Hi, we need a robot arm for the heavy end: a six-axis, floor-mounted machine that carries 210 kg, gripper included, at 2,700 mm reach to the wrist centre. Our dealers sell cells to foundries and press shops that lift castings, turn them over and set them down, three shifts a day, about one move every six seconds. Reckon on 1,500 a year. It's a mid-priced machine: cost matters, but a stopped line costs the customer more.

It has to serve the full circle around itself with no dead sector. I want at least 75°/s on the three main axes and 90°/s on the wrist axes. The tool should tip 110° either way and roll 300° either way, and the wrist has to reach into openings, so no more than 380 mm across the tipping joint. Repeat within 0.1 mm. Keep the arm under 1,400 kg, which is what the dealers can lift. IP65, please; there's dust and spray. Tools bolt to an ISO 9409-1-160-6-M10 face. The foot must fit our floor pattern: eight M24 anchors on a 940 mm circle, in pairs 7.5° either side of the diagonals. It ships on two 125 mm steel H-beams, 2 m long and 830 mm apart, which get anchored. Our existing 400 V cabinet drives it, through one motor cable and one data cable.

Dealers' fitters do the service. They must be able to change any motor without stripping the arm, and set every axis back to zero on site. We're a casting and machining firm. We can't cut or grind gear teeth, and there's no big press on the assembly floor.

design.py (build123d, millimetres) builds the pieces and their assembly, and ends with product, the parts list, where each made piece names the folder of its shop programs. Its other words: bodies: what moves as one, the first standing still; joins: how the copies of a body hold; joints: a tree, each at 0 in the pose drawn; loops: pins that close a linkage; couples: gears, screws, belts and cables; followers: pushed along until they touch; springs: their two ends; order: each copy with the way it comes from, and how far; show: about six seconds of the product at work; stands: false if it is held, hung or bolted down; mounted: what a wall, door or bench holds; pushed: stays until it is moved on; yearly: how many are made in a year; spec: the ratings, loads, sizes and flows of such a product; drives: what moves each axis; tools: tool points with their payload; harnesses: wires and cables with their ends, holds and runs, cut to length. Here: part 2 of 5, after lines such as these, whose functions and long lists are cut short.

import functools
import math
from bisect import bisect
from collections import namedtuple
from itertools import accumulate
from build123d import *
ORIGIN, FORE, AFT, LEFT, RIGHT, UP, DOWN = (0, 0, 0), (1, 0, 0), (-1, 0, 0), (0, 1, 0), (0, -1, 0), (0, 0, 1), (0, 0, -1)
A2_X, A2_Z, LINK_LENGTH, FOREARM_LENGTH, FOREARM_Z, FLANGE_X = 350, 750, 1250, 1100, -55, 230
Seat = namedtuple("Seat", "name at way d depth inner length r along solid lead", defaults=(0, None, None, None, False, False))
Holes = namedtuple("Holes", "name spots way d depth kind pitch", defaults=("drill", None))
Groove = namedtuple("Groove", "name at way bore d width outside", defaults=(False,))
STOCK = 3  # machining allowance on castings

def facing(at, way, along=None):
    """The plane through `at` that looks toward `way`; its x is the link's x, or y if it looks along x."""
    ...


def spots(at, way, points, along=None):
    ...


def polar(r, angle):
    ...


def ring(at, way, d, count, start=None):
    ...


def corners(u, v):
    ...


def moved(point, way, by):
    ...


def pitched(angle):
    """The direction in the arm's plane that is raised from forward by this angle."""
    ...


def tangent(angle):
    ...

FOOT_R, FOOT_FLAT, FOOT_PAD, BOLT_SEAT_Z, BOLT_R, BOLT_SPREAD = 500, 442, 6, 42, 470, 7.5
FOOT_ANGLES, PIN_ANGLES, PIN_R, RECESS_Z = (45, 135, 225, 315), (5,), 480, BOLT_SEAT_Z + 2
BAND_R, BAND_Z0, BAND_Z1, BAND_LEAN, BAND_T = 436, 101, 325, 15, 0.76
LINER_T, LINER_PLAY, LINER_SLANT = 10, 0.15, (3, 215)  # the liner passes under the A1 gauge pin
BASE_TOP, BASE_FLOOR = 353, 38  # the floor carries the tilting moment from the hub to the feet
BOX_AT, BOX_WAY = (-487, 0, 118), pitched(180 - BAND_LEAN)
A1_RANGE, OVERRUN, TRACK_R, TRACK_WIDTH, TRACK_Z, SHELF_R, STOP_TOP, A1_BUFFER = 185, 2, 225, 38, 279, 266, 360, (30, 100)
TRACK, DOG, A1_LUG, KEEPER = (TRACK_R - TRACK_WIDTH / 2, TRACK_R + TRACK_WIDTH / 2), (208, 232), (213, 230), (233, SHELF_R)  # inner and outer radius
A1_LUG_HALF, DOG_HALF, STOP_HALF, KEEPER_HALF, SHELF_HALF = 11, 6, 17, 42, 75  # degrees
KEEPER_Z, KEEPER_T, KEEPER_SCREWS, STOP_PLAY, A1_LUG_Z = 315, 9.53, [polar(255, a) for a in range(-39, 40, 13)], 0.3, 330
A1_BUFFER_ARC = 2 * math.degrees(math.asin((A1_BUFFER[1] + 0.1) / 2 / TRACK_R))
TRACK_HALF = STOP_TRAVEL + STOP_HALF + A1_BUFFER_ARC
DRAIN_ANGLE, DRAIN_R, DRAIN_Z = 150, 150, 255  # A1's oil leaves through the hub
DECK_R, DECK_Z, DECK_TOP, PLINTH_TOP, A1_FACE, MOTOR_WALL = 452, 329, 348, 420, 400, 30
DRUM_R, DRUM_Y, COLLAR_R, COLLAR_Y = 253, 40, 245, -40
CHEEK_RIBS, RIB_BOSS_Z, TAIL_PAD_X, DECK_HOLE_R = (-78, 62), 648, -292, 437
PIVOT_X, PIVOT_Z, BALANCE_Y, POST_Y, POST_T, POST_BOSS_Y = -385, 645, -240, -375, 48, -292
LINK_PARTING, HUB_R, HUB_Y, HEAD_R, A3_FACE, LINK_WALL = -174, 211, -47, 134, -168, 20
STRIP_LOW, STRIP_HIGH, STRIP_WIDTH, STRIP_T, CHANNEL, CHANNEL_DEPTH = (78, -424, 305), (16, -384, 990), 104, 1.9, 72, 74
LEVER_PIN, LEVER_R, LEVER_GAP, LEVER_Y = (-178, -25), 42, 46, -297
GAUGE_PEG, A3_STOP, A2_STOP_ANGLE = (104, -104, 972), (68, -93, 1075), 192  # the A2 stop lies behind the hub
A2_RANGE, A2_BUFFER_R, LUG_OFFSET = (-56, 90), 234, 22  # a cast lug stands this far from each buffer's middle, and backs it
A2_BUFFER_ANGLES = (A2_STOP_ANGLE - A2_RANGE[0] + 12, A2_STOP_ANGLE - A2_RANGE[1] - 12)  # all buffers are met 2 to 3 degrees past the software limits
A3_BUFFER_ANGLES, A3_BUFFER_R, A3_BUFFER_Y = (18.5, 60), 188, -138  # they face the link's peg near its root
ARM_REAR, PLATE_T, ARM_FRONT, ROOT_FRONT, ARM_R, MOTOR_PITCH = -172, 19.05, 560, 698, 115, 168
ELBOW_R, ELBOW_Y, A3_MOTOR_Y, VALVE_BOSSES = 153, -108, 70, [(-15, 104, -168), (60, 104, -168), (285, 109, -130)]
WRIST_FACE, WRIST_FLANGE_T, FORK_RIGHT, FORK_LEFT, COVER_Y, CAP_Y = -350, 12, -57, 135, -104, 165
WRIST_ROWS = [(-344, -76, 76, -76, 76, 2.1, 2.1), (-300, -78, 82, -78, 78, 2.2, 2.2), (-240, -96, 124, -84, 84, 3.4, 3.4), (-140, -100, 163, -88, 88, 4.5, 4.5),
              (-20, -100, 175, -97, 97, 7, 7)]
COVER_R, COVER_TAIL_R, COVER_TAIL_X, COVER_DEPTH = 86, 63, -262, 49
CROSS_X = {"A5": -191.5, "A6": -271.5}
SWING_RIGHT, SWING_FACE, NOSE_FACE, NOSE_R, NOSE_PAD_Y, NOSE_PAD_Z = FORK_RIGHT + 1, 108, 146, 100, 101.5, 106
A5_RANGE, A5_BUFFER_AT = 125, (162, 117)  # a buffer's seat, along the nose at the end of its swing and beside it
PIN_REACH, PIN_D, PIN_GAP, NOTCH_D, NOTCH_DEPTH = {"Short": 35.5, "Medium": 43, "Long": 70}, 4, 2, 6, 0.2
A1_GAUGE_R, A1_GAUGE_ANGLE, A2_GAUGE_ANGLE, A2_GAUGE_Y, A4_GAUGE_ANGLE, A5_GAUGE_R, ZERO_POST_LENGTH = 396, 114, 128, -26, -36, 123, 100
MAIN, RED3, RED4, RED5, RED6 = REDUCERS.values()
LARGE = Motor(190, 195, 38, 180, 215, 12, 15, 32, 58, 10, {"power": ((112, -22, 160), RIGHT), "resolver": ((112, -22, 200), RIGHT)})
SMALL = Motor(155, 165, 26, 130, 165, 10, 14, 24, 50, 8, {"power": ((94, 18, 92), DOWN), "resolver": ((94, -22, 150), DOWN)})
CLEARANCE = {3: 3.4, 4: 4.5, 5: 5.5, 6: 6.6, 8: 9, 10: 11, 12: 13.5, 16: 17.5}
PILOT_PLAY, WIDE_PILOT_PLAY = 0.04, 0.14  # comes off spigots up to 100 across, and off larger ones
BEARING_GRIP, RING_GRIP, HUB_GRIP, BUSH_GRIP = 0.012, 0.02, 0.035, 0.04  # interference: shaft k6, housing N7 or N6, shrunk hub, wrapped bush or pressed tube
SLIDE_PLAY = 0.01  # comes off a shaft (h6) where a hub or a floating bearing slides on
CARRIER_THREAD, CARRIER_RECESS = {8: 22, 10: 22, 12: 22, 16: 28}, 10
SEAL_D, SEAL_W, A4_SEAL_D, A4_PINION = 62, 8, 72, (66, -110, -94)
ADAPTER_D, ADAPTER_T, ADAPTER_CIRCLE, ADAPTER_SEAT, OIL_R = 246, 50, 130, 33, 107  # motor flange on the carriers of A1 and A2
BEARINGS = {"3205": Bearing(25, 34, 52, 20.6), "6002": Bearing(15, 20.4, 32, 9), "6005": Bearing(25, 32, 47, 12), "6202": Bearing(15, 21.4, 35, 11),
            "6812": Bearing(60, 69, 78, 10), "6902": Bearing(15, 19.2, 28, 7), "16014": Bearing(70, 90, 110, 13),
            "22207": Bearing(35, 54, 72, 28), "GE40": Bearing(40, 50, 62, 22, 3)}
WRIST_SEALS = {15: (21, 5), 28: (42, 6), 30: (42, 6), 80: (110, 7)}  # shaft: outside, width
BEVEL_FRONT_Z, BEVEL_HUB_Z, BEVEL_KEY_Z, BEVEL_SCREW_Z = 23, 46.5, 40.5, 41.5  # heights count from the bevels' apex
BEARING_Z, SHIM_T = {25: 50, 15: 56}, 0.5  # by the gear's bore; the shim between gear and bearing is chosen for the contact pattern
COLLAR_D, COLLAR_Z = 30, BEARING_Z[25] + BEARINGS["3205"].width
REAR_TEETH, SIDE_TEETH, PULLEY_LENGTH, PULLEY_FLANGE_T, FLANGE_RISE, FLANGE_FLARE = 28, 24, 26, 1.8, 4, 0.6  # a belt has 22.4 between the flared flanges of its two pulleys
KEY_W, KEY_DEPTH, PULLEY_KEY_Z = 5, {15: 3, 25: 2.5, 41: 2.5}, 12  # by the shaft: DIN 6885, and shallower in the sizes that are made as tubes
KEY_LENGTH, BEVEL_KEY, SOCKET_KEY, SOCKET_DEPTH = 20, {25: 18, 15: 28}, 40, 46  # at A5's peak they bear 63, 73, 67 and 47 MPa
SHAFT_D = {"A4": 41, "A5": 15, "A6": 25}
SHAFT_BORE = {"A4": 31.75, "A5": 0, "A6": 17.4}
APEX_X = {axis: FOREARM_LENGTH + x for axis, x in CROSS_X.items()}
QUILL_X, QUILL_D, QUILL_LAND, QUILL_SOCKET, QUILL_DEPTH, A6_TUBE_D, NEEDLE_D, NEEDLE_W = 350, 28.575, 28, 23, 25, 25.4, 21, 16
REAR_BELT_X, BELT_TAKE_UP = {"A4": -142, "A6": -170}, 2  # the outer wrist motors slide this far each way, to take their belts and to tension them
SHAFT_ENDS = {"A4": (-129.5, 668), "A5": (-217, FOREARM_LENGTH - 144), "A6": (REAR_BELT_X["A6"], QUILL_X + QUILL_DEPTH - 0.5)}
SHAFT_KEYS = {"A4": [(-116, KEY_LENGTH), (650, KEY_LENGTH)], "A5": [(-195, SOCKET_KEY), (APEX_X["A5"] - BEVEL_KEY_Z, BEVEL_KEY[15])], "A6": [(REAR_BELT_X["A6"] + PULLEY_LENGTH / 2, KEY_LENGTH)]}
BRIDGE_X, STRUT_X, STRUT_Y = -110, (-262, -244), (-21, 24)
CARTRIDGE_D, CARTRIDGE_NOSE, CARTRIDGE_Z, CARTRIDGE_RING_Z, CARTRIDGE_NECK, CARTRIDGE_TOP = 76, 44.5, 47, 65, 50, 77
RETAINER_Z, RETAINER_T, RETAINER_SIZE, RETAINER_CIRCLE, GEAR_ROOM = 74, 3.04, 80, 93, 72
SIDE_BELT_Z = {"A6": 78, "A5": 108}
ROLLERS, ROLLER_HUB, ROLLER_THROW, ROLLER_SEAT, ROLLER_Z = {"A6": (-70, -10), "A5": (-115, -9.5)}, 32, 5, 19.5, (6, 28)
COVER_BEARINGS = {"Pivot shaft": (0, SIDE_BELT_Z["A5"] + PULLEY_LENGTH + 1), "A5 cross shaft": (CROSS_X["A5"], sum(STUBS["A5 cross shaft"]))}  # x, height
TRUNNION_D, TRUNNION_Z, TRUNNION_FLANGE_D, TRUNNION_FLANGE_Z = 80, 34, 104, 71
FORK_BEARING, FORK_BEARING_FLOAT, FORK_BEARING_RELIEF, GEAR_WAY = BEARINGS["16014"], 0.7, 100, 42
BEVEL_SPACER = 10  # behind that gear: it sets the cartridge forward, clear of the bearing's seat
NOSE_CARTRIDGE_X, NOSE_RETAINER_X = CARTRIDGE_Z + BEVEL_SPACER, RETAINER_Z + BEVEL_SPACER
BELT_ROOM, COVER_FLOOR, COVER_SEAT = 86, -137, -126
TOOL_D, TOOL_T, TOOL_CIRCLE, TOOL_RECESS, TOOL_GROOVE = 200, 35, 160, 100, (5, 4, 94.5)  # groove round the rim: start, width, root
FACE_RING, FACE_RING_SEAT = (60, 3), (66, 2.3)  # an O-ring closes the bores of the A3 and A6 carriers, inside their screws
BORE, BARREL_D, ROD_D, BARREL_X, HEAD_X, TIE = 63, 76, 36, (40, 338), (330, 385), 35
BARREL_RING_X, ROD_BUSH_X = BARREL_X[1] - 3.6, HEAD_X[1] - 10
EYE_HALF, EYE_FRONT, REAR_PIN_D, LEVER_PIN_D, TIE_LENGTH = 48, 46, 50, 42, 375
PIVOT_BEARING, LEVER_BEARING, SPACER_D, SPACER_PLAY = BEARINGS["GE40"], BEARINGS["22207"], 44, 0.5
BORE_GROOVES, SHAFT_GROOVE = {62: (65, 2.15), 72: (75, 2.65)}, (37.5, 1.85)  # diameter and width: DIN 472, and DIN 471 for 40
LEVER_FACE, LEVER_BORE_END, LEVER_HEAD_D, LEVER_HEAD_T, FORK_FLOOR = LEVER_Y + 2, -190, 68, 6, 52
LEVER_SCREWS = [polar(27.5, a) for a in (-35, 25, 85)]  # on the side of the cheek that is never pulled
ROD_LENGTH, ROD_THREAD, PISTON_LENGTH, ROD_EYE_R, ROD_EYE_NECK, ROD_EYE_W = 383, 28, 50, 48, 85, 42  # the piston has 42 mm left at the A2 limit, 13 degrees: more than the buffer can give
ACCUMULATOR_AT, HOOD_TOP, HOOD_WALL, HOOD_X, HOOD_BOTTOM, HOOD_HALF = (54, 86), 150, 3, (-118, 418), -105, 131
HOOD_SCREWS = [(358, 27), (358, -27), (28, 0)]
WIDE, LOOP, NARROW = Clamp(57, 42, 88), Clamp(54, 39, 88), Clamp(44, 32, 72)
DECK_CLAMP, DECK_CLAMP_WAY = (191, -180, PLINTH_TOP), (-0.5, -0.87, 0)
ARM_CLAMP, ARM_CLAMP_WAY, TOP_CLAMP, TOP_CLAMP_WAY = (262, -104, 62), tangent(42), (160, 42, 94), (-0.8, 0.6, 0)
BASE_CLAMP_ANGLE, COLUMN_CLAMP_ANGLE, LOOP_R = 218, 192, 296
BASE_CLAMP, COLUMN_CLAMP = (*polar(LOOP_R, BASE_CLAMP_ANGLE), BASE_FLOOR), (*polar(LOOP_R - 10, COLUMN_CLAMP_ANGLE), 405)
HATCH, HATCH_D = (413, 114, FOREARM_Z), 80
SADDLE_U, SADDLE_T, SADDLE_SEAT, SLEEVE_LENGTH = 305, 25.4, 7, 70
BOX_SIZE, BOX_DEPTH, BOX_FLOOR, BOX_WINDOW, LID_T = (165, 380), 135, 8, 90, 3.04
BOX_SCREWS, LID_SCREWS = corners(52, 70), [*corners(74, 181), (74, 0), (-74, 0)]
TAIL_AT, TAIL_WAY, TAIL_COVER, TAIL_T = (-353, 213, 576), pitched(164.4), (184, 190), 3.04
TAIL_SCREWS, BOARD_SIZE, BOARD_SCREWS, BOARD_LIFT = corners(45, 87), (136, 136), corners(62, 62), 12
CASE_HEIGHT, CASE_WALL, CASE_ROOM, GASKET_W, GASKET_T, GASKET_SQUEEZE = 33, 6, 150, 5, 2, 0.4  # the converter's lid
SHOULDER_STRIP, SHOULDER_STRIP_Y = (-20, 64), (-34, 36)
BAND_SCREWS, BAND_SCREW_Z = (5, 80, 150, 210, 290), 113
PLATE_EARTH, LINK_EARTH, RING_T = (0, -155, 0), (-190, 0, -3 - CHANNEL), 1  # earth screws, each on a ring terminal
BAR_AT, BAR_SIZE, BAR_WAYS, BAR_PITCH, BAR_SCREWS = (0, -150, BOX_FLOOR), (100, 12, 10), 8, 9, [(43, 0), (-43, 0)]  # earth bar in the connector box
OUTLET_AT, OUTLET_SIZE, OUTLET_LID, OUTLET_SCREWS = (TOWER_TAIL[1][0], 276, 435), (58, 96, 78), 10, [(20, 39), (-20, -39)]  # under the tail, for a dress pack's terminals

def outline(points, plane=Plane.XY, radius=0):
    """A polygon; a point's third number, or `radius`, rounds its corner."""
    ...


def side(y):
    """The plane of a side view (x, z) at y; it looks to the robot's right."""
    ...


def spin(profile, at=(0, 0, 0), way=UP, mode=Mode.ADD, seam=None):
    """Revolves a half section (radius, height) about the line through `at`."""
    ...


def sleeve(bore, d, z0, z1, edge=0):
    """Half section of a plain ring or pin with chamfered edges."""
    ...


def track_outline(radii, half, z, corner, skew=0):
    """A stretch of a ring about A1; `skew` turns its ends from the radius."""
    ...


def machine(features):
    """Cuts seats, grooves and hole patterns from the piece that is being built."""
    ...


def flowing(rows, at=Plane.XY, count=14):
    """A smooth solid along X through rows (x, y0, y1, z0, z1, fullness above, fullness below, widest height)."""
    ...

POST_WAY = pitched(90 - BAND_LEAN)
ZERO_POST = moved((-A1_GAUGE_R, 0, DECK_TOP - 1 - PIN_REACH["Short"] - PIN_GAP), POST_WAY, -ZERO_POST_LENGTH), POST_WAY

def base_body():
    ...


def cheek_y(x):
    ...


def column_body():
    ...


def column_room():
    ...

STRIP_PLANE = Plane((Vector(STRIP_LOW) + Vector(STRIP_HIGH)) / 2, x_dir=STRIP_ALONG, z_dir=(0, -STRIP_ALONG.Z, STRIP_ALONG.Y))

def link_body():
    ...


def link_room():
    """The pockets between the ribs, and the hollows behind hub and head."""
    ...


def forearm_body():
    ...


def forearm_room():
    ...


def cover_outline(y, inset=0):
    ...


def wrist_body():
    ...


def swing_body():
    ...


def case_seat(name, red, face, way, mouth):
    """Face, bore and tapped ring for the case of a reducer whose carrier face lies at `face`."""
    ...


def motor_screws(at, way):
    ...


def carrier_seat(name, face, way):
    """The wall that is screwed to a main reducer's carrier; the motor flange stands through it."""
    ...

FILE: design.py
def spot_faced(name, at, way, face_d, d, depth, pitch=None, sunk=10):
    return [Holes(f"{name} spot face", [moved(at, way, sunk)], way, face_d, sunk, "flat"), Holes(name, [at], way, d, depth, "tap", pitch)]


def gauge_holes(axis, wall):
    at, way = GAUGES[axis]
    return [Holes(f"{axis} gauge", [at], way, 8, 11, "tap", 1), Holes(f"{axis} gauge pin", [at], way, PIN_D + 0.5, wall)]


def gauge_seat(axis, wall):
    at, way = GAUGES[axis]
    return [Holes(f"{axis} gauge spot face", [moved(at, way, 14)], way, 48, 14, "flat"), *gauge_holes(axis, wall)]


def zero_notch(at, way):
    return Holes("zero notch", [at], way, NOTCH_D, NOTCH_DEPTH)


def oil_seats(name, depth):
    return [cut for use, (at, way) in zip(("filler", "drain"), OIL_PLUGS[name]) for cut in spot_faced(use, at, way, 24, 16, depth, 1.5)]


def eye_seats(b, way, half, relief, way_d):
    """An eye's bore for a bearing that comes from `way`, with circlip groove and relieved shoulder. The way beyond is 1 mm clear of the pin, which keeps the eye from rolling over."""
    (groove_d, groove_w), at = BORE_GROOVES[b.d], lambda by: moved(ORIGIN, way, by)
    return [Seat("bearing N7", at(-b.width / 2), way, b.d - RING_GRIP, half + b.width / 2, solid=True, lead=True), Seat("bearing relief", at(-b.width / 2 - b.proud - 2), way, relief, b.proud + 2, solid=True),
            Seat("pin way", at(-half - 1), way, way_d + 2, half - b.width / 2 - b.proud - 1, solid=True), Groove("circlip groove", at(b.width / 2 + groove_w), way, b.d - 1, groove_d, groove_w)]


def roller_screw(axis, height):
    return ROLLERS[axis][0] - ROLLER_THROW, -height, ROLLERS[axis][1]


def roller_room(axis, floor, way):
    """Room for the belt where its idler pushes it out."""
    return Seat("roller room", (ROLLERS[axis][0] - 25, floor, -32), way, 30, abs(COVER_Y - floor), length=140, along=pitched(-4), solid=True)


def clamp_holes(name, clamp, at, way, along, depth=13):
    return Holes(name, spots(at, way, [(0, clamp.pitch / 2), (0, -clamp.pitch / 2)], along), way, 6, depth, "tap")


def band_point(angle, out=0):
    """A screw's place on the band's inner face, and the way that face looks."""
    r, (flat, rise) = BAND_R - (BAND_SCREW_Z - BAND_Z0) * math.tan(math.radians(BAND_LEAN)), polar(1, BAND_LEAN)
    way = (*polar(flat, angle), rise)
    return moved((*polar(r, angle), BAND_SCREW_Z), way, out), way


def strip_spots(points, out=0):
    return [tuple(STRIP_PLANE.from_local_coords((u, v, out))) for u, v in points]


A1_AT, A2_AT, A3_AT = (0, 0, A1_FACE), (A2_X, 0, A2_Z), (0, A3_FACE, 0)
A4_AT, A5_AT, A6_AT = (FOREARM_LENGTH + WRIST_FACE, 0, FOREARM_Z), (0, FORK_LEFT, 0), (FLANGE_X - TOOL_T, 0, 0)
ROOT_LENGTH = ROOT_FRONT - ARM_FRONT
GAUGES = {"A1": ((*polar(A1_GAUGE_R, A1_GAUGE_ANGLE), DECK_TOP - 1), UP), "A2": (moved((A2_X, A2_GAUGE_Y, A2_Z), pitched(A2_GAUGE_ANGLE), COLLAR_R - 2), pitched(A2_GAUGE_ANGLE)),
          "A3": ((100, -32, -282), LEFT), "A4": ((*polar(ARM_R - 0.5, A4_GAUGE_ANGLE), 96), (*polar(1, A4_GAUGE_ANGLE), 0)), "A5": ((-A5_GAUGE_R, 153, 0), LEFT), "A6": ((137, NOSE_PAD_Y, 0), LEFT)}
# a filler and a drain for each gear room; the wrist's drain is also the way to the A5 bevel gear's set screw
OIL_PLUGS = {"A3": [(moved((0, -90, 0), way, 151), way) for way in (UP, DOWN)], "A4": [(moved((0, 0, 105), way, 113), way) for way in (LEFT, RIGHT)],
             "A5": [(moved((CROSS_X["A5"] - BEVEL_SCREW_Z, 0, 0), way, 81), way) for way in (UP, DOWN)], "A6": [(moved((0, 22, 0), pitched(a), 108), pitched(a)) for a in (130, -130)]}
COVER_PLUG = (-68, COVER_Y - COVER_DEPTH + 3.5, 0), RIGHT
A1_DRAIN = (*polar(211, DRAIN_ANGLE), DRAIN_Z), (*polar(1, DRAIN_ANGLE), 0)
A2_BUFFERS = [moved((A2_X, COLLAR_Y + 3, A2_Z), pitched(a), A2_BUFFER_R) for a in A2_BUFFER_ANGLES]
A3_BUFFERS = [(moved((0, A3_BUFFER_Y, 0), pitched(a), A3_BUFFER_R), pitched(a + turn)) for a, turn in zip(A3_BUFFER_ANGLES, (-90, 90))]
A5_BUFFERS = [(moved(moved(ORIGIN, pitched(s * (A5_RANGE + 1)), A5_BUFFER_AT[0]), way := pitched(s * (A5_RANGE - 89)), -A5_BUFFER_AT[1]), way) for s in (1, -1)]
FOOT_BOLTS = [(*polar(BOLT_R, a + s * BOLT_SPREAD), BOLT_SEAT_Z) for a in FOOT_ANGLES for s in (1, -1)]
BEAM_BOLT = polar(BOLT_R, FOOT_ANGLES[0] + BOLT_SPREAD)
STRIP_WAY, STRIP_X = tuple(STRIP_PLANE.z_dir), tuple(STRIP_PLANE.x_dir)
STRIP_SCREWS = [(u, v) for u in (-325, -110, 110, 325) for v in (44, -44)]
LEVER_AT, LEVER_SEAT, LEVER_WAY = (LEVER_PIN[0], BALANCE_Y, LEVER_PIN[1]), (LEVER_PIN[0], LEVER_FACE, LEVER_PIN[1]), pitched(205)
HEAD_RECESS_Y, HEAD_DOWEL_AT, HEAD_DOWEL = -206, (0, 55), (16, 40)  # the elbow's sixteen M16 hold 20 kN m by friction; the pilot centres it, and a diamond pin sets its angle
PLATE_AT = (ARM_REAR, 0, FOREARM_Z)
PLATE_SCREWS, PLATE_DOWELS = [*corners(68, 84), *corners(66, 200)], [(72, 32), (-72, -32)]
# the belt housing stands over four of the carrier's 24 holes; a diamond pin there sets the wrist's angle on its spigot
WRIST_SCREWS = [p for p in ring((WRIST_FACE + WRIST_FLANGE_T, 0, 0), FORE, RED4.carrier_circle, RED4.carrier_count) if p[1] > -75]
WRIST_DOWEL_AT, WRIST_DOWEL = polar(RED4.carrier_circle / 2, 165), (8, 16)
COVER_SCREWS = [*[polar(69, a) for a in (0, 50, -50, 100, -100)], *[(x, s * z) for x, z in ((-80, 62), (-165, 59), (-235, 54), (-286, 51)) for s in (1, -1)]]
COVER_DOWELS = [(-55, 65), (-200, -56)]
CROSS_SCREWS, STRUT_BEARING_X = [(-232, 34), (-232, -34), (-146, 0)], CROSS_X["A5"] - BEARING_Z[15]
COVER_SEATS = [(x, -z - BEARINGS["6202"].width - 0.4, 0) for x, z in COVER_BEARINGS.values()]
CAP_PILOT, CAP_SCREWS = 60, ring((0, CAP_Y, 0), LEFT, 104, 4)

BASE_CUTS = [
    *[Seat("foot", (*polar(445, a), 0), DOWN, 160, STOCK + 1, length=220, r=20, along=tangent(a)) for a in FOOT_ANGLES],
    *case_seat("A1", MAIN, A1_AT, UP, 426), Holes("keeper screws", [(*p, KEEPER_Z) for p in KEEPER_SCREWS], UP, 10, 23, "tap"),
    Holes("zero post", [ZERO_POST[0]], POST_WAY, 10, 18, "tap"), Holes("oil drain", [A1_DRAIN[0]], A1_DRAIN[1], 12, 13, "tap", 1.5), Holes("oil way", [A1_DRAIN[0]], A1_DRAIN[1], 8, 64),
    Holes("sump", [(*polar(DRAIN_R, DRAIN_ANGLE), A1_FACE - MAIN.length - 3)], UP, 10, 11), Holes("floor drains", ring((0, 0, FOOT_PAD), DOWN, 770, 4, 0), DOWN, 10, BASE_FLOOR),
    Seat("box face", BOX_AT, BOX_WAY, BOX_SIZE[1] + 10, 14, length=BOX_SIZE[0] + 25, r=12, along=UP),
    Holes("bolt seats", [moved(p, UP, 3) for p in FOOT_BOLTS], UP, 46, 3, "flat"), Holes("foundation bolts M24", [moved(p, DOWN, BOLT_SEAT_Z) for p in FOOT_BOLTS], DOWN, 26, RECESS_Z + 1, "flat"),
    Holes("jacking threads", [(*polar(BOLT_R, a), RECESS_Z) for a in FOOT_ANGLES], UP, 24, 51, "tap"),
    Holes("locating pin", [(*polar(PIN_R, a), RECESS_Z) for a in PIN_ANGLES], UP, 20, 40, "ream"),
    Holes("box screws", spots(BOX_AT, BOX_WAY, BOX_SCREWS, UP), BOX_WAY, 8, 20, "tap"),
    clamp_holes("loop clamp", LOOP, BASE_CLAMP, UP, tangent(BASE_CLAMP_ANGLE), 23),
    *[Holes("band screw", [band_point(a, -LINER_T)[0]], band_point(a)[1], 6, 21, "tap") for a in BAND_SCREWS]]
COLUMN_CUTS = [
    *carrier_seat("A1", A1_AT, UP),
    Seat("A2 collar", (A2_X, -6, A2_Z), RIGHT, 424, 36, ADAPTER_D - 4), *carrier_seat("A2", A2_AT, LEFT),
    Seat("pivot pin face", (PIVOT_X, POST_Y - POST_T + 2, PIVOT_Z), RIGHT, 68, 3, solid=True),
    Seat("pivot pin bore H7", (PIVOT_X, POST_BOSS_Y + 1, PIVOT_Z), RIGHT, REAR_PIN_D, 132, REAR_PIN_D - 2 * STOCK),
    Seat("gate face", (0, 3 - DECK_R, DECK_Z + 8), RIGHT, 30, 2 * STOCK + 1, length=140, solid=True),
    Seat("tail face", TAIL_AT, TAIL_WAY, 230, 12, length=230, r=12, along=UP),
    Holes("tail cover screws", spots(TAIL_AT, TAIL_WAY, TAIL_SCREWS, UP), TAIL_WAY, 5, 12, "tap"),
    Holes("outlet box screws", spots(OUTLET_AT, AFT, OUTLET_SCREWS), AFT, 5, 9, "tap"),
    Holes("fork-lift pockets", [(x, cheek_y(x) + 10, 470) for x in CHEEK_RIBS], LEFT, 16, 35, "tap"),
    Holes("buffer seats", [moved(p, RIGHT, 4) for p in A2_BUFFERS], RIGHT, 42, 4, "flat"), Holes("buffers", A2_BUFFERS, RIGHT, 8, 14, "tap"),
    *[Holes("strip screw", [moved((A2_X, 1, A2_Z), pitched(a), COLLAR_R)], pitched(a), 5, 12, "tap") for a in (SHOULDER_STRIP[0] + 3, SHOULDER_STRIP[1] - 3)],
    clamp_holes("hose clamp", WIDE, DECK_CLAMP, UP, DECK_CLAMP_WAY, 18), clamp_holes("loop clamp", LOOP, COLUMN_CLAMP, DOWN, tangent(COLUMN_CLAMP_ANGLE), 18),
    Holes("dress pack", [(x, cheek_y(x) + 10, z) for x, z in (*[(x, 511) for x in CHEEK_RIBS], (TAIL_PAD_X, 565), (TAIL_PAD_X, 520))], LEFT, 8, 13, "tap"),
    Holes("cam rails", [(*polar(DECK_HOLE_R, a), DECK_TOP) for a in range(-29, 116, 18)], UP, 6, 10, "tap"),
    *gauge_holes("A1", DECK_TOP - DECK_Z), *gauge_seat("A2", 33)]
LINK_CUTS = [
    *case_seat("A2", MAIN, ORIGIN, LEFT, 430),
    Seat("A3 carrier pilot H7", (0, A3_FACE, LINK_LENGTH), LEFT, RED3.carrier_d, 4, solid=True),
    Seat("A3 O-ring seat", (0, A3_FACE - FACE_RING_SEAT[1], LINK_LENGTH), LEFT, *FACE_RING_SEAT, solid=True),
    Holes("A3 dowel", spots((0, A3_FACE, LINK_LENGTH), RIGHT, [HEAD_DOWEL_AT]), LEFT, HEAD_DOWEL[0], HEAD_DOWEL[1] / 2, "ream"),
    Seat("A3 screw recess", (0, HEAD_RECESS_Y, LINK_LENGTH), RIGHT, 204, 90),
    Holes("A3 carrier screws", ring((0, HEAD_RECESS_Y, LINK_LENGTH), RIGHT, RED3.carrier_circle, RED3.carrier_count), RIGHT, CLEARANCE[RED3.carrier_screw], 39),
    Seat("strip face", tuple(STRIP_PLANE.origin), STRIP_WAY, STRIP_WIDTH + 2, 8, length=790, r=12, along=STRIP_X, solid=True),
    Holes("strip screws", strip_spots(STRIP_SCREWS), STRIP_WAY, 5, 12, "tap"),
    Seat("lever fork", moved(LEVER_AT, LEVER_WAY, -FORK_FLOOR), LEVER_WAY, LEVER_GAP, 2 * FORK_FLOOR, length=330, r=12, along=pitched(115)),
    Seat("lever pin face", LEVER_SEAT, RIGHT, LEVER_HEAD_D + 2, 3, solid=True), Seat("lever pin bore H7", LEVER_AT, RIGHT, LEVER_PIN_D, BALANCE_Y - LEVER_FACE, solid=True, lead=True),
    Seat("lever pin end H7", (LEVER_PIN[0], LEVER_BORE_END, LEVER_PIN[1]), RIGHT, LEVER_BEARING.bore, LEVER_BORE_END - BALANCE_Y - LEVER_GAP / 2 + 1, solid=True),
    Holes("lever pin screws", spots(LEVER_SEAT, RIGHT, LEVER_SCREWS), RIGHT, 6, 16, "tap"),
    Holes("channel drains", strip_spots([(-110, 0), (135, 0)], 4 - CHANNEL), STRIP_WAY, 30, 30, "flat"),
    Holes("saddle screws", strip_spots([(s * SADDLE_U, 0) for s in (1, -1)], -CHANNEL_DEPTH), STRIP_WAY, 5, 11, "tap"),
    zero_notch((GAUGES["A3"][0][0], GAUGE_PEG[1], LINK_LENGTH + GAUGES["A3"][0][2]), LEFT),
    *spot_faced("earth", *strip_spots([LINK_EARTH[:2]], LINK_EARTH[2]), STRIP_WAY, 30, 6, 10, sunk=6)]
FOREARM_CUTS = [
    *case_seat("A3", RED3, A3_AT, RIGHT, 320),
    Seat("A3 seal bore H8", (0, -48.5, 0), RIGHT, SEAL_D, 8.5, 44, solid=True, lead=True), Seat("A3 input way", (0, -38, 0), RIGHT, 52, 11, 46),
    Seat("A3 motor face", (0, A3_MOTOR_Y, 0), LEFT, 212, STOCK + 1, length=220, r=30), Seat("A3 motor pilot H7", (0, A3_MOTOR_Y - 4.5, 0), LEFT, LARGE.pilot, 4.5, solid=True, lead=True),
    motor_screws((0, A3_MOTOR_Y, 0), LEFT), Seat("A3 shaft way", (0, 42, 0), LEFT, 56, 24, 50),
    Seat("hatch face", HATCH, LEFT, 122, STOCK + 3, HATCH_D - 2 * STOCK), Seat("hatch", moved(HATCH, LEFT, -32), LEFT, HATCH_D, 32, HATCH_D - 2 * STOCK),
    Seat("front face", (ARM_FRONT, 0, FOREARM_Z), FORE, 244, STOCK + 1, 170), Seat("wrist pilot H7", (ARM_FRONT - 5, 0, FOREARM_Z), FORE, RED4.body_d, 5, 170, lead=True),
    Holes("wrist screws", ring((ARM_FRONT, 0, FOREARM_Z), FORE, RED4.circle, RED4.count), FORE, 8, 20, "tap"),
    Seat("rear face", PLATE_AT, AFT, 570, STOCK + 1, length=200, r=12),
    Seat("shaft bearing N7", (BRIDGE_X + 10, 0, FOREARM_Z), AFT, BEARINGS["6812"].d - RING_GRIP, 12.5, 64, lead=True), Seat("shaft way", (BRIDGE_X + 28, 0, FOREARM_Z), AFT, 72, 18, 66),
    Holes("plate screws", spots(PLATE_AT, AFT, PLATE_SCREWS), AFT, 8, 20, "tap"), Holes("plate dowels", spots(PLATE_AT, AFT, PLATE_DOWELS), AFT, 6, 10, "ream"),
    Seat("hose clamp face", ARM_CLAMP, UP, 104, STOCK + 1, length=114, r=12), clamp_holes("hose clamp", WIDE, ARM_CLAMP, UP, ARM_CLAMP_WAY),
    Seat("load pad", moved(TOP_CLAMP, FORE, 40), UP, 116, 22, length=186, r=12, solid=True), clamp_holes("top clamp", NARROW, TOP_CLAMP, UP, TOP_CLAMP_WAY, 20),
    Holes("valve plate", VALVE_BOSSES, LEFT, 8, 12, "tap"), Holes("supplementary load", [(x, y, TOP_CLAMP[2]) for x in (215, 265) for y in (10, 45)], UP, 8, 14, "tap"),
    *[Holes("buffer", [at], way, 8, 13, "tap") for at, way in A3_BUFFERS], *gauge_seat("A3", 38), *oil_seats("A3", 27)]
WRIST_CUTS = [
    Seat("rear face", (WRIST_FACE, 0, 0), AFT, 214, STOCK + 1, CARTRIDGE_D - 2 * STOCK),
    Seat("input cartridge H7", (CROSS_X["A6"] - CARTRIDGE_Z, 0, 0), AFT, CARTRIDGE_D, CROSS_X["A6"] - CARTRIDGE_Z - WRIST_FACE, GEAR_ROOM - 4, lead=True),
    Holes("A4 carrier screws", [moved(p, AFT, WRIST_FLANGE_T) for p in WRIST_SCREWS], AFT, CLEARANCE[8], WRIST_FLANGE_T + 0.5),
    Holes("A4 dowel", [(WRIST_FACE, *WRIST_DOWEL_AT)], AFT, WRIST_DOWEL[0], WRIST_DOWEL[1] / 2, "ream"),
    Groove("screw seats", (WRIST_FACE + WRIST_FLANGE_T, 0, 0), AFT, RED4.carrier_circle - 17, 210, 6, outside=True),
    Seat("strut bearing N7", (STRUT_BEARING_X, 0, 0), AFT, BEARINGS["6002"].d - RING_GRIP, STRUT_BEARING_X - STRUT_X[0], solid=True, lead=True),
    Groove("circlip groove", (STRUT_BEARING_X - BEARINGS["6002"].width - 1.3, 0, 0), AFT, 31, 33.7, 1.3), Seat("strut way", (STRUT_X[1] + 1, 0, 0), AFT, 29, 5, solid=True),
    Seat("A5 shaft bearing N7", (SHAFT_ENDS["A5"][1] - FOREARM_LENGTH, 0, 0), AFT, BEARINGS["6902"].d - RING_GRIP, 10, solid=True),
    Holes("bearing relief", [(SHAFT_ENDS["A5"][1] - FOREARM_LENGTH, 0, 0)], AFT, 24, 2, "flat"),
    Seat("cover face", (-120, COVER_Y, 0), RIGHT, 190, STOCK + 1, length=430),
    Seat("belt room", (CROSS_X["A6"] / 2, -RETAINER_Z, 0), RIGHT, BELT_ROOM, 30, length=BELT_ROOM - CROSS_X["A6"]), roller_room("A6", -SIDE_BELT_Z["A6"] - 0.5, RIGHT),
    Holes("roller screws", [roller_screw(axis, RETAINER_Z) for axis in ROLLERS], RIGHT, 8, 23, "tap"),
    *[Seat(f"{axis} cartridge H7", (x, -CARTRIDGE_Z, 0), RIGHT, CARTRIDGE_D, 27, GEAR_ROOM - 4, lead=True) for axis, x in CROSS_X.items()],
    Seat("trunnion flange", (0, -TRUNNION_FLANGE_Z, 0), RIGHT, TRUNNION_FLANGE_D + 3, -COVER_Y - TRUNNION_FLANGE_Z, TRUNNION_D - 2 * STOCK),
    Seat("trunnion H7", (0, FORK_RIGHT + 4, 0), RIGHT, TRUNNION_D, TRUNNION_FLANGE_Z + FORK_RIGHT + 4, TRUNNION_D - 2 * STOCK, lead=True),
    Holes("trunnion screws", ring((0, -TRUNNION_FLANGE_Z, 0), RIGHT, RETAINER_CIRCLE, 4), RIGHT, 5, 16, "tap"),
    Holes("retainer screws", spots((0, -RETAINER_Z, 0), RIGHT, CROSS_SCREWS), RIGHT, 5, 11, "tap"),
    Holes("cover screws", spots((0, COVER_Y, 0), RIGHT, COVER_SCREWS), RIGHT, 6, 10, "tap"), Holes("cover dowels", spots((0, COVER_Y, 0), RIGHT, COVER_DOWELS), RIGHT, 6, 10, "ream"),
    Seat("A5 screw recess", (0, CAP_Y, 0), LEFT, 172, 14, CAP_PILOT - 2 * STOCK), Seat("cap pilot H7", (0, FORK_LEFT - 7, 0), LEFT, CAP_PILOT, 37, CAP_PILOT - 2 * STOCK, lead=True),
    Holes("A5 carrier screws", ring((0, CAP_Y, 0), LEFT, RED5.carrier_circle, RED5.carrier_count), LEFT, CLEARANCE[10], 34), Holes("cap screws", CAP_SCREWS, LEFT, 5, 12, "tap"),
    *[Seat(f"{name} cheek", moved(at, way, -1), way, 30, 107, length=length, r=11) for way in (UP, DOWN) for name, at, length in (("left", (-5, FORK_LEFT - 15, 0), 246), ("right", (5, FORK_RIGHT + 15, 0), 220))],
    Seat("A5 gauge recess", *GAUGES["A5"], 34, 18, length=56, r=11, along=UP, solid=True), *gauge_holes("A5", 27), *oil_seats("A5", 22),
    *[cut for name, (at, way) in zip(("upper buffer", "lower buffer"), A5_BUFFERS) for cut in spot_faced(name, at, way, 40, 8, 13, sunk=11)]]
SWING_CUTS = [
    *case_seat("A5", RED5, A5_AT, LEFT, 258), *case_seat("A6", RED6, A6_AT, FORE, 220),
    Seat("retainer room", (NOSE_RETAINER_X, 0, 0), FORE, RETAINER_SIZE + 3, 34, CARTRIDGE_D - 2 * STOCK, length=RETAINER_SIZE + 3, r=11), Seat("A6 cartridge H7", (NOSE_CARTRIDGE_X, 0, 0), FORE, CARTRIDGE_D, 27, GEAR_ROOM - 4),
    Holes("retainer screws", ring((NOSE_RETAINER_X, 0, 0), FORE, RETAINER_CIRCLE, 4), FORE, 5, 11, "tap"),
    Seat("pivot face", (0, SWING_RIGHT, 0), RIGHT, 176, STOCK + 1, FORK_BEARING.d - 2 * STOCK), Seat("A6 gauge face", *GAUGES["A6"], 32, STOCK + 1, length=72, r=11, along=UP),
    Seat("pivot bearing N7", (0, -TRUNNION_Z, 0), RIGHT, FORK_BEARING.d - RING_GRIP, -SWING_RIGHT - TRUNNION_Z, GEAR_ROOM, lead=True), Seat("bearing relief", (0, 1 - TRUNNION_Z, 0), RIGHT, FORK_BEARING_RELIEF, 1, GEAR_ROOM, solid=True),
    *[Holes("hose pads", spots(moved((133, 0, 0), way, NOSE_PAD_Z), way, [(0, 23.4), (0, -23.4)]), way, 6, 9, "tap") for way in (UP, DOWN)],
    *gauge_holes("A6", 22), zero_notch((-A5_GAUGE_R, SWING_FACE, 0), LEFT),
    *oil_seats("A6", 16), *[Holes(f"{use} way", [moved(at, way, -18)], way, 8, 20) for use, (at, way) in zip(("filler", "drain"), OIL_PLUGS["A6"])]]
COVER_CUTS = [
    Seat("joint face", (-120, COVER_Y, 0), LEFT, 190, STOCK + 1, BELT_ROOM - 2 * STOCK, length=430),
    Seat("belt room", (CROSS_X["A6"] / 2, COVER_FLOOR, 0), LEFT, BELT_ROOM, 34, length=BELT_ROOM - CROSS_X["A6"]),
    roller_room("A5", COVER_FLOOR, LEFT), *spot_faced("inspection plug", *COVER_PLUG, 32, 16, 16, 1.5, 4),
    *[Seat("bearing H7", at, LEFT, BEARINGS["6202"].d, COVER_FLOOR - at[1], solid=True, lead=True) for at in COVER_SEATS], *[Holes("bearing relief", [at], LEFT, 24, 0.5, "flat") for at in COVER_SEATS],
    Holes("dowels", spots((0, COVER_Y, 0), RIGHT, COVER_DOWELS), LEFT, 6, 11, "ream"),
    *[Holes("screw seats", spots((0, COVER_Y - COVER_DEPTH, 0), RIGHT, places), RIGHT, d, COVER_DEPTH - COVER_Y + COVER_SEAT, "flat") for places, d in ((COVER_SCREWS[:5], 18), (COVER_SCREWS[5:], 14))],
    Holes("screws", spots((0, COVER_SEAT, 0), RIGHT, COVER_SCREWS), RIGHT, CLEARANCE[6], 23)]
ADAPTER_CUTS = [
    motor_screws((0, 0, ADAPTER_T), UP), Holes("screw heads", ring((0, 0, ADAPTER_T - 4.5), UP, ADAPTER_CIRCLE, 8), UP, 17.5, ADAPTER_T - 4.5 - ADAPTER_SEAT, "flat"),
    Holes("carrier screws", ring((0, 0, ADAPTER_SEAT), UP, ADAPTER_CIRCLE, 8), UP, CLEARANCE[10], ADAPTER_SEAT + 1),
    Holes("oil plugs", ring((0, 0, ADAPTER_T), UP, 2 * OIL_R, 2, 90), UP, 16, 15, "tap", 1.5), Holes("oil ways", ring((0, 0, ADAPTER_T - 18), UP, 2 * OIL_R, 2, 90), UP, 11, ADAPTER_T - 17)]
ROOT_CUTS = [Holes("wrist screws", ring((0, 0, z), way, RED4.circle, RED4.count), way, CLEARANCE[8], ROOT_LENGTH / 2 + 1) for z, way in ((ROOT_LENGTH, UP), (0, DOWN))]
ROOT_CUTS += [*gauge_seat("A4", 21), *oil_seats("A4", 31)]
PLATE_CUTS = [
    *[Seat("motor pilot H7", (0, v, -1), UP, SMALL.pilot, PLATE_T + 1, length=SMALL.pilot + 2 * BELT_TAKE_UP if v else None, along=LEFT, solid=True) for v in (-MOTOR_PITCH, 0, MOTOR_PITCH)],
    Holes("motor screws", [p for v in (-MOTOR_PITCH, 0, MOTOR_PITCH) for p in ring((0, v, PLATE_T), UP, SMALL.circle, 4)], UP, 10, PLATE_T + 3, "tap"),
    Holes("screw heads", spots((0, 0, PLATE_T), UP, PLATE_SCREWS), UP, 14, 9, "flat"), Holes("screws", spots((0, 0, PLATE_T - 9), UP, PLATE_SCREWS), UP, CLEARANCE[8], 10),
    Holes("dowels", spots((0, 0, PLATE_T), UP, PLATE_DOWELS), UP, 6, PLATE_T + 1, "ream")]
TOOL_CUTS = [
    Holes("screw heads", ring((0, 0, TOOL_T), UP, RED6.carrier_circle, RED6.carrier_count), UP, 17.5, 13, "flat"),
    Holes("carrier screws", ring((0, 0, TOOL_T - 13), UP, RED6.carrier_circle, RED6.carrier_count), UP, CLEARANCE[10], 23),
    Holes("tool screws", ring((0, 0, TOOL_T), UP, TOOL_CIRCLE, 6, 0), UP, 10, 18, "tap"), Holes("tool pin H7", ring((0, 0, TOOL_T), UP, TOOL_CIRCLE, 1, 90), UP, 10, 12, "ream")]
BOX_CUTS = [
    Seat("lid face", (0, 0, BOX_DEPTH), UP, BOX_SIZE[1] + 12, STOCK + 1, length=BOX_SIZE[0] + 12, r=12), Seat("foot", ORIGIN, DOWN, BOX_SIZE[1] + 12, STOCK + 1, length=BOX_SIZE[0] + 12, r=12),
    Seat("cable window", (0, 0, BOX_FLOOR + 1), DOWN, BOX_WINDOW, BOX_FLOOR + 1, solid=True),
    Holes("earth bar", spots((*BAR_AT[:2], 0), DOWN, BAR_SCREWS), DOWN, 6, BOX_FLOOR + 3, "tap"),
    Holes("screws", spots(ORIGIN, DOWN, BOX_SCREWS), DOWN, CLEARANCE[8], BOX_FLOOR + 1), Holes("lid screws", spots((0, 0, BOX_DEPTH), UP, LID_SCREWS), UP, 5, 11, "tap")]
CASE_CUTS = [
    *[Seat(name, (0, 0, z), way, TAIL_COVER[1] + 12, STOCK + 1, length=TAIL_COVER[0] + 12, r=12) for name, z, way in (("joint face", 0, DOWN), ("top face", CASE_HEIGHT, UP))],
    Seat("gasket seat", (0, 0, GASKET_T - GASKET_SQUEEZE), DOWN, CASE_ROOM + 2 * GASKET_W + 2, 2, CASE_ROOM - 4, length=CASE_ROOM + 2 * GASKET_W + 2, r=14, solid=True),
    Holes("screw heads", spots((0, 0, CASE_HEIGHT), UP, TAIL_SCREWS), UP, 10, 6, "flat"), Holes("screws", spots((0, 0, CASE_HEIGHT - 6), UP, TAIL_SCREWS), UP, CLEARANCE[5], CASE_HEIGHT - 5)]
STOP_BUFFERS = [(moved((*polar(TRACK_R, s * STOP_HALF), (TRACK_Z + KEEPER_Z) / 2), polar(1, a := s * (STOP_HALF + A1_BUFFER_ARC / 2)), 3), tangent(a if s > 0 else a + 180)) for s in (1, -1)]
STOP_CUTS = [Holes("buffer", [at], way, 8, 13, "tap") for at, way in STOP_BUFFERS]
KEEPER_CUTS = [Holes("screws", spots((0, 0, KEEPER_T), UP, KEEPER_SCREWS), UP, CLEARANCE[10], KEEPER_T + 1)]
EYE_CUTS = [
    *eye_seats(PIVOT_BEARING, LEFT, EYE_HALF, 56, REAR_PIN_D), Seat("barrel seat", (BARREL_X[0], 0, 0), FORE, BARREL_D, EYE_FRONT - BARREL_X[0], solid=True),
    Holes("tie rods", spots((EYE_FRONT, 0, 0), FORE, corners(TIE, TIE)), FORE, 12, 25, "tap"), Holes("hood post", [(*HOOD_SCREWS[2], EYE_HALF)], UP, 6, 12, "tap"),
    Holes("breather", [(BARREL_X[0], 0, -26)], FORE, 4, 8), Holes("breather outlet", [(BARREL_X[0] - 7, 0, -EYE_HALF)], DOWN, 6, 24)]
GALLERY_X = HOOD_SCREWS[0][0]

HEAD_CUTS = [
    Seat("barrel seat", (BARREL_X[1], 0, 0), AFT, BARREL_D, BARREL_X[1] - HEAD_X[0], solid=True, lead=True), Seat("rod seal", (BARREL_X[1] + 7, 0, 0), AFT, ROD_D + 8, 7, solid=True),
    Seat("rod bush H7", (ROD_BUSH_X, 0, 0), AFT, ROD_D + 4, 30, solid=True), Seat("rod way", (HEAD_X[1] + 1, 0, 0), AFT, ROD_D + 1, HEAD_X[1] + 1 - ROD_BUSH_X, solid=True),
    Seat("bellows seat", (HEAD_X[1] - 3, 0, 0), FORE, 56, 3, solid=True), Seat("wiper", (HEAD_X[1] - 8, 0, 0), FORE, ROD_D + 8, 5, solid=True),
    Holes("hood screws", [(*p, HOOD_TOP) for p in HOOD_SCREWS[:2]], UP, 6, 12, "tap"),
    Holes("tie rods", spots((HEAD_X[0], 0, 0), AFT, corners(TIE, TIE)), AFT, 13, 56),
    Holes("accumulator ports", [(HEAD_X[0], s * ACCUMULATOR_AT[0], ACCUMULATOR_AT[1]) for s in (1, -1)], AFT, 18, 26, "tap", 1.5),
    Holes("oil port", [(BARREL_X[1], 0, 27.5)], AFT, 6, 22),
    *spot_faced("filler", (GALLERY_X, 0, HOOD_TOP - 5), UP, 24, 16, 14, 1.5, 5), Holes("riser", [(GALLERY_X, 0, HOOD_TOP - 20)], UP, 9, 102),
    *[Holes(name, [moved((GALLERY_X, 0, ACCUMULATOR_AT[1]), way, 80)], way, 16, 14, "tap", 1.5) for name, way in (("gauge port", LEFT), ("valve port", RIGHT))],
    Holes("gallery", [(GALLERY_X, 66, ACCUMULATOR_AT[1])], LEFT, 12, 128)]
ROD_EYE_CUTS = [
    *[Seat("cheek", moved((-20, 0, 0), way, ROD_EYE_W / 2), way, 124, STOCK + 1, length=164, r=32) for way in (LEFT, RIGHT)], Seat("rod face", (-ROD_EYE_NECK, 0, 0), AFT, 76, STOCK + 1),
    *eye_seats(LEVER_BEARING, RIGHT, ROD_EYE_W / 2, 65, SPACER_D), Holes("rod", [(-ROD_EYE_NECK, 0, 0)], AFT, 24, 32, "tap", 2)]


# ================================================================ cast housings
@functools.cache
def base_room():
    with BuildPart() as window:
        with BuildSketch(facing(BOX_AT, BOX_WAY, UP).offset(20)):
            RectangleRounded(124, 104, 20)
            RectangleRounded(70, 156, 20)
        extrude(amount=-140)
        extrude(outline([(70, 78), (-66, 78), (-66, -78), (70, -78)], facing(BOX_AT, BOX_WAY, UP).offset(-30), 15), -90)
    return window.part


@functools.cache
def wrist_room():
    with BuildPart() as room:
        add(flowing([(x, y0 + 16, y1 - 16, z0 + 19, z1 - 17, above, below, 0) for x, y0, y1, z0, z1, above, below in WRIST_ROWS]))
        extrude(outline([(-288, -36), (-185, -36), (-178, 30), (-146, 34), (-146, 170), (-288, 170)], radius=10), 90, both=True, mode=Mode.INTERSECT)
        for s in (1, -1):
            spin(sleeve(0, 2 * NOSE_R + 56, 60, 260), way=pitched(s * (A5_RANGE + 1)), mode=Mode.SUBTRACT, seam=FORE)
        for at, way in A5_BUFFERS:  # bosses behind the buffers
            spin([(0, -25), (11, -25, 4), (16, 0), (0, 0)], at, way, Mode.SUBTRACT)
        r, start, end = GEAR_ROOM / 2 - 0.5, CROSS_X["A6"] - CARTRIDGE_Z - 5, SHAFT_ENDS["A5"][1] - FOREARM_LENGTH - 9
        spin([(0, start), (r, start), (r, end - 34, 20), (17, end), (0, end)], way=FORE, seam=LEFT)
        for x in CROSS_X.values():
            spin(sleeve(0, GEAR_ROOM, 12, CARTRIDGE_Z + 5), (x, 0, 0), RIGHT)
        (x0, x1), (y0, y1) = STRUT_X, STRUT_Y
        extrude(outline([(x0, y0), (x1, y0), (x1, y1), (x0, y1)], radius=3), 90, both=True, mode=Mode.SUBTRACT)  # strut for the bearing behind the A5 bevel gear
    return room.part


@functools.cache
def swing_room():
    with BuildPart() as room:
        spin([(0, -24), (74, -24, 12), (88, 5, 30), (89, 70), (0, 70)], way=LEFT, seam=AFT)
        extrude(outline(corners(53, 53), Plane.YZ.offset(NOSE_CARTRIDGE_X - 6), 26), 60, mode=Mode.SUBTRACT)  # boss of the cartridge
        spin(sleeve(0, GEAR_ROOM + 4, -45, 0), way=LEFT, seam=AFT)
        spin(sleeve(0, GEAR_ROOM, 0, NOSE_CARTRIDGE_X + 5), way=FORE)
        with BuildSketch(side(-26)):  # window in the bearing's shoulder, where the A6 input gear passes
            Circle(FORK_BEARING.d / 2 - STOCK)
            Rectangle(FORK_BEARING.d, GEAR_WAY, align=(Align.MIN, Align.CENTER), mode=Mode.INTERSECT)
        extrude(amount=19)
    return room.part


@functools.cache
def cover_body():
    with BuildPart() as cover:
        loft([cover_outline(COVER_Y + STOCK), cover_outline(COVER_Y - COVER_DEPTH, 3)])
        fillet(cover.faces().sort_by(Axis.Y)[0].edges(), 26)
    return cover.part


@functools.cache
def box_body():
    with BuildPart() as box:
        u, v = BOX_SIZE[0] / 2, BOX_SIZE[1] / 2
        top = Plane.XY.offset(BOX_DEPTH + STOCK)
        extrude(outline(corners(u, v), top, 10), -BOX_DEPTH - 2 * STOCK, taper=1.2)
        with BuildSketch(top) as inside:
            RectangleRounded(2 * u - 12, 2 * v - 12, 8)
            with Locations(*LID_SCREWS):
                RectangleRounded(18, 18, 6, mode=Mode.SUBTRACT)
        extrude(inside.sketch, BOX_FLOOR - BOX_DEPTH - STOCK, taper=1.5, mode=Mode.SUBTRACT)
    return box.part


def stop_track():
    return track_outline(TRACK, TRACK_HALF, TRACK_Z, 10, -A1_BUFFER_ARC / 2)


def keeper_seat():
    return track_outline((KEEPER[0] + 3, SHELF_R + 8), KEEPER_HALF + 3, KEEPER_Z, 10)


def make_base():
    with BuildPart() as base:
        add(base_body())
        add(base_room(), mode=Mode.SUBTRACT)
        machine(BASE_CUTS)
        extrude(stop_track(), BASE_TOP - TRACK_Z, mode=Mode.SUBTRACT)
        extrude(keeper_seat(), STOCK, mode=Mode.SUBTRACT)
    return base.part


def make_column():
    with BuildPart() as column:
        add(column_body())
        add(column_room(), mode=Mode.SUBTRACT)
        machine(COLUMN_CUTS)
    return column.part


def make_link_arm():
    with BuildPart() as link:
        add(link_body())
        add(link_room(), mode=Mode.SUBTRACT)
        machine(LINK_CUTS)
    return link.part


def make_forearm():
    with BuildPart() as arm:
        add(forearm_body())
        add(forearm_room(), mode=Mode.SUBTRACT)
        machine(FOREARM_CUTS)
    return arm.part


def make_wrist_body():
    with BuildPart() as wrist:
        add(wrist_body())
        add(wrist_room(), mode=Mode.SUBTRACT)
        machine(WRIST_CUTS)
    return wrist.part


def make_swing_housing():
    with BuildPart() as swing:
        add(swing_body())
        add(swing_room(), mode=Mode.SUBTRACT)
        machine(SWING_CUTS)
    return swing.part


def make_wrist_cover():
    with BuildPart() as cover:
        add(cover_body())
        machine(COVER_CUTS)
    return cover.part


def make_connector_box():
    with BuildPart() as box:
        add(box_body())
        machine(BOX_CUTS)
    return box.part


def case_body():
    with BuildPart() as case:
        rim = Plane.XY.offset(-STOCK)
        extrude(outline(corners(TAIL_COVER[0] / 2, TAIL_COVER[1] / 2), rim, 12), CASE_HEIGHT + 2 * STOCK, taper=1.5)
        fillet(case.faces().sort_by(Axis.Z)[-1].edges(), 6)
        extrude(outline(corners(CASE_ROOM / 2, CASE_ROOM / 2), rim, 8), CASE_HEIGHT + STOCK - CASE_WALL, taper=3, mode=Mode.SUBTRACT)
        fillet(case.faces().filter_by(Axis.Z).sort_by(Axis.Z)[1].edges(), 3)
    return case.part


def make_converter_lid():
    with BuildPart() as case:
        add(case_body())
        machine(CASE_CUTS)
    return case.part


# ================================================================ turned and milled pieces of the arm
def grooved(r, z, width, root):
    return [(r, z), (root, z), (root, z + width), (r, z + width)]


SPIGOT = lambda d: (d - (PILOT_PLAY if d <= 100 else WIDE_PILOT_PLAY)) / 2
ROOT_PROFILE = [(85, -4), (SPIGOT(RED4.body_d) - 1, -4), (SPIGOT(RED4.body_d), -3), (SPIGOT(RED4.body_d), 0), (ARM_R - 0.5, 0), (ARM_R, 0.5), (ARM_R, ROOT_LENGTH - 0.5), (ARM_R - 0.5, ROOT_LENGTH),
                (RED4.body_d / 2 + 1, ROOT_LENGTH), (RED4.body_d / 2, ROOT_LENGTH - 2), (RED4.body_d / 2, 66), (85, 66)]
TOOL_PROFILE = [(0, FACE_RING_SEAT[1]), (FACE_RING_SEAT[0] / 2, FACE_RING_SEAT[1]), (FACE_RING_SEAT[0] / 2, 0), (RED6.carrier_d / 2, 0), (RED6.carrier_d / 2, -2.5), (RED6.carrier_d / 2 + 0.5, -3),
                (95, -3), (97, -1), *grooved(97, *TOOL_GROOVE), (97, 12), (TOOL_D / 2, 15), (TOOL_D / 2, TOOL_T - 1), (TOOL_D / 2 - 1, TOOL_T),
                (TOOL_RECESS / 2 + 1, TOOL_T), (TOOL_RECESS / 2, TOOL_T - 1), (TOOL_RECESS / 2, TOOL_T - 9), (0, TOOL_T - 9)]
ADAPTER_PROFILE = [(26, -4), (SPIGOT(CAP_PILOT) - 0.5, -4), (SPIGOT(CAP_PILOT), -3.5), (SPIGOT(CAP_PILOT), 0), (ADAPTER_D / 2 - 1, 0), (ADAPTER_D / 2, 1), (ADAPTER_D / 2, ADAPTER_T - 1),
                   (ADAPTER_D / 2 - 1, ADAPTER_T), (LARGE.pilot / 2 + 0.5, ADAPTER_T), (LARGE.pilot / 2, ADAPTER_T - 0.5), (LARGE.pilot / 2, ADAPTER_T - 4.5), (SEAL_D / 2 + 1, ADAPTER_T - 4.5),
                   (SEAL_D / 2, ADAPTER_T - 7), (SEAL_D / 2, ADAPTER_T - 20), (26, ADAPTER_T - 20)]
ring_groove = lambda d, z=CARTRIDGE_RING_Z: (z - 1.65, 3.3, d / 2 - 2)  # for an O-ring of 2.5 cord
CAP_T, CAP_END, CAP_RING_Z = 6, FORK_LEFT - CAP_Y - CARRIER_RECESS + 1, FORK_LEFT - CAP_Y - 4.5  # its O-ring closes the bore of the A5 carrier
CAP_PROFILE = [(0, CAP_END), (SPIGOT(CAP_PILOT) - 1, CAP_END), (SPIGOT(CAP_PILOT), CAP_END + 1), *grooved(SPIGOT(CAP_PILOT), *ring_groove(CAP_PILOT, CAP_RING_Z)), (SPIGOT(CAP_PILOT), 0),
               (62, 0), (62, CAP_T - 1), (61, CAP_T), (44, CAP_T), (40, CAP_T + 4), (36, CAP_T + 4), (34, CAP_T + 2), (0, CAP_T + 2)]
CAP_CUTS = [Holes("screws", ring((0, 0, CAP_T), UP, 104, 4), UP, CLEARANCE[5], CAP_T + 1)]
# A double-row bearing 3205 goes in from the gear's side, up to the shoulder that takes the gear's thrust; behind that lies the seat of the lip seal.
NEST_R, NEST_SEAL_Z, NEST_GROOVE = (BEARINGS["3205"].d - RING_GRIP) / 2, CARTRIDGE_TOP - WRIST_SEALS[COLLAR_D][1], (BEARING_Z[25] - 2.15, 2.15, 27.5)  # DIN 472: start, width, root
BEARING_NEST = [(21.5, CARTRIDGE_TOP), (21, CARTRIDGE_TOP - 0.8), (21, NEST_SEAL_Z), (23, NEST_SEAL_Z), (23, COLLAR_Z), (NEST_R, COLLAR_Z), *grooved(NEST_R, *NEST_GROOVE)[::-1],
                (NEST_R, CARTRIDGE_NOSE + 0.8), (NEST_R + 0.5, CARTRIDGE_NOSE)]
CARTRIDGE_PROFILE = [(32, CARTRIDGE_NOSE), (32, CARTRIDGE_Z), (SPIGOT(CARTRIDGE_D) - 0.5, CARTRIDGE_Z), (SPIGOT(CARTRIDGE_D), CARTRIDGE_Z + 0.5), *grooved(SPIGOT(CARTRIDGE_D), *ring_groove(CARTRIDGE_D)),
                     (SPIGOT(CARTRIDGE_D), RETAINER_Z), (CARTRIDGE_NECK / 2, RETAINER_Z), (CARTRIDGE_NECK / 2, CARTRIDGE_TOP), *BEARING_NEST]
# The trunnion is tight in the fork. Its nose slides into the swing housing's bearing, which floats: the A5 reducer holds the housing along the axis
TRUNNION_R, TRUNNION_LAND, TRUNNION_NOSE = (TRUNNION_D + BEARING_GRIP) / 2, (TRUNNION_D - SLIDE_PLAY) / 2, (FORK_BEARING.bore - SLIDE_PLAY) / 2
TRUNNION_STEP = TRUNNION_Z + FORK_BEARING.width + FORK_BEARING_FLOAT
TRUNNION_PROFILE = [(32, TRUNNION_Z), (FORK_BEARING.bore / 2 - 1, TRUNNION_Z), (TRUNNION_NOSE, TRUNNION_Z + 1), (TRUNNION_NOSE, TRUNNION_STEP),
                    (TRUNNION_D / 2 - 1, TRUNNION_STEP), (TRUNNION_LAND, TRUNNION_STEP + 1), (TRUNNION_LAND, -SWING_RIGHT), (TRUNNION_R, -FORK_RIGHT),
                    *grooved(TRUNNION_R, *ring_groove(TRUNNION_D)), (TRUNNION_R, TRUNNION_FLANGE_Z),
                    (TRUNNION_FLANGE_D / 2, TRUNNION_FLANGE_Z), (TRUNNION_FLANGE_D / 2, CARTRIDGE_TOP), *BEARING_NEST, (30, CARTRIDGE_NOSE), (30, TRUNNION_Z + 2)]
TRUNNION_CUTS = [Holes("screws", ring((0, 0, CARTRIDGE_TOP), UP, RETAINER_CIRCLE, 4), UP, CLEARANCE[5], 7), Holes("way to the set screw", [(0, FORK_BEARING.bore / 2, BEVEL_SCREW_Z)], LEFT, 5.5, 6)]
BEVEL_SPACER_PROFILE = sleeve(25.1, BEARINGS["3205"].between, 0, BEVEL_SPACER)
PLATE_OUTLINE = [(88, 0), (79, 273, 28), (-79, 273, 28), (-88, 0), (-79, -263, 28), (79, -263, 28)]


def turned(profile, cuts=()):
    with BuildPart() as piece:
        spin(profile)
        machine(cuts)
    return piece.part


def make_wrist_root():
    return turned(ROOT_PROFILE, ROOT_CUTS)


def make_motor_flange():
    return turned(ADAPTER_PROFILE, ADAPTER_CUTS)


def make_tool_flange():
    return turned(TOOL_PROFILE, TOOL_CUTS)


def make_wrist_cap():
    return turned(CAP_PROFILE, CAP_CUTS)


def make_cartridge():
    return turned(CARTRIDGE_PROFILE)


def make_trunnion():
    return turned(TRUNNION_PROFILE, TRUNNION_CUTS)


def make_bevel_spacer():
    return turned(BEVEL_SPACER_PROFILE)


def make_motor_plate():
    with BuildPart() as plate:
        extrude(outline(PLATE_OUTLINE), PLATE_T)
        machine(PLATE_CUTS)
    return plate.part


def keyseat(d, z, length=KEY_LENGTH):
    return Seat("keyseat", (d / 2 - KEY_DEPTH[d], 0, z), FORE, KEY_W, KEY_DEPTH[d], length=length, along=UP, solid=True)


def keyway_of(bore):
    """Width of a hub's keyway, and how far it reaches from the axis."""
    d = round(bore)
    width = {LARGE.shaft: LARGE.key, SMALL.shaft: SMALL.key}.get(d, KEY_W)
    return width, d / 2 + (KEY_W - KEY_DEPTH[d] if width == KEY_W else 3) + 0.2


def keyway(bore, z0, z1):
    width, reach = keyway_of(bore)
    extrude(outline([(0, -width / 2), (reach, -width / 2), (reach, width / 2), (0, width / 2)], Plane.XY.offset(z0)), z1 - z0, mode=Mode.SUBTRACT)


def long_shaft_cuts(axis):
    return [keyseat(SHAFT_D[axis], *seat) for seat in SHAFT_KEYS[axis]]


def long_shaft_profile(axis):
    (start, end), a, r = SHAFT_ENDS[axis], SHAFT_BORE[axis] / 2, (SHAFT_D[axis] - SLIDE_PLAY) / 2
    middle, front, (lead, run) = [], r, (0.35, 1.5) if a else (0.55, 0.55)
    if axis == "A5":  # seat of the bearing in the strut
        seat, x = (SHAFT_D[axis] + BEARING_GRIP) / 2, APEX_X[axis] - BEARING_Z[15]
        middle = [(r, x - 11), (seat, x - 10), (seat, x - 1), (r, x)]
    if axis == "A6":  # circlip groove, plain tube, and the spigot for the quill
        front = (QUILL_SOCKET + BUSH_GRIP) / 2
        middle = [*grooved(r, start + PULLEY_LENGTH, 1.3, 11.95), (r, start + 45), (A6_TUBE_D / 2, start + 46), (A6_TUBE_D / 2, QUILL_X), (front, QUILL_X)]
    return [(a, start), (r - lead, start), (r, start + run), *middle, (front, end - run), (front - lead, end), (a, end)]


def make_long_shaft(axis):
    return turned(long_shaft_profile(axis), long_shaft_cuts(axis))
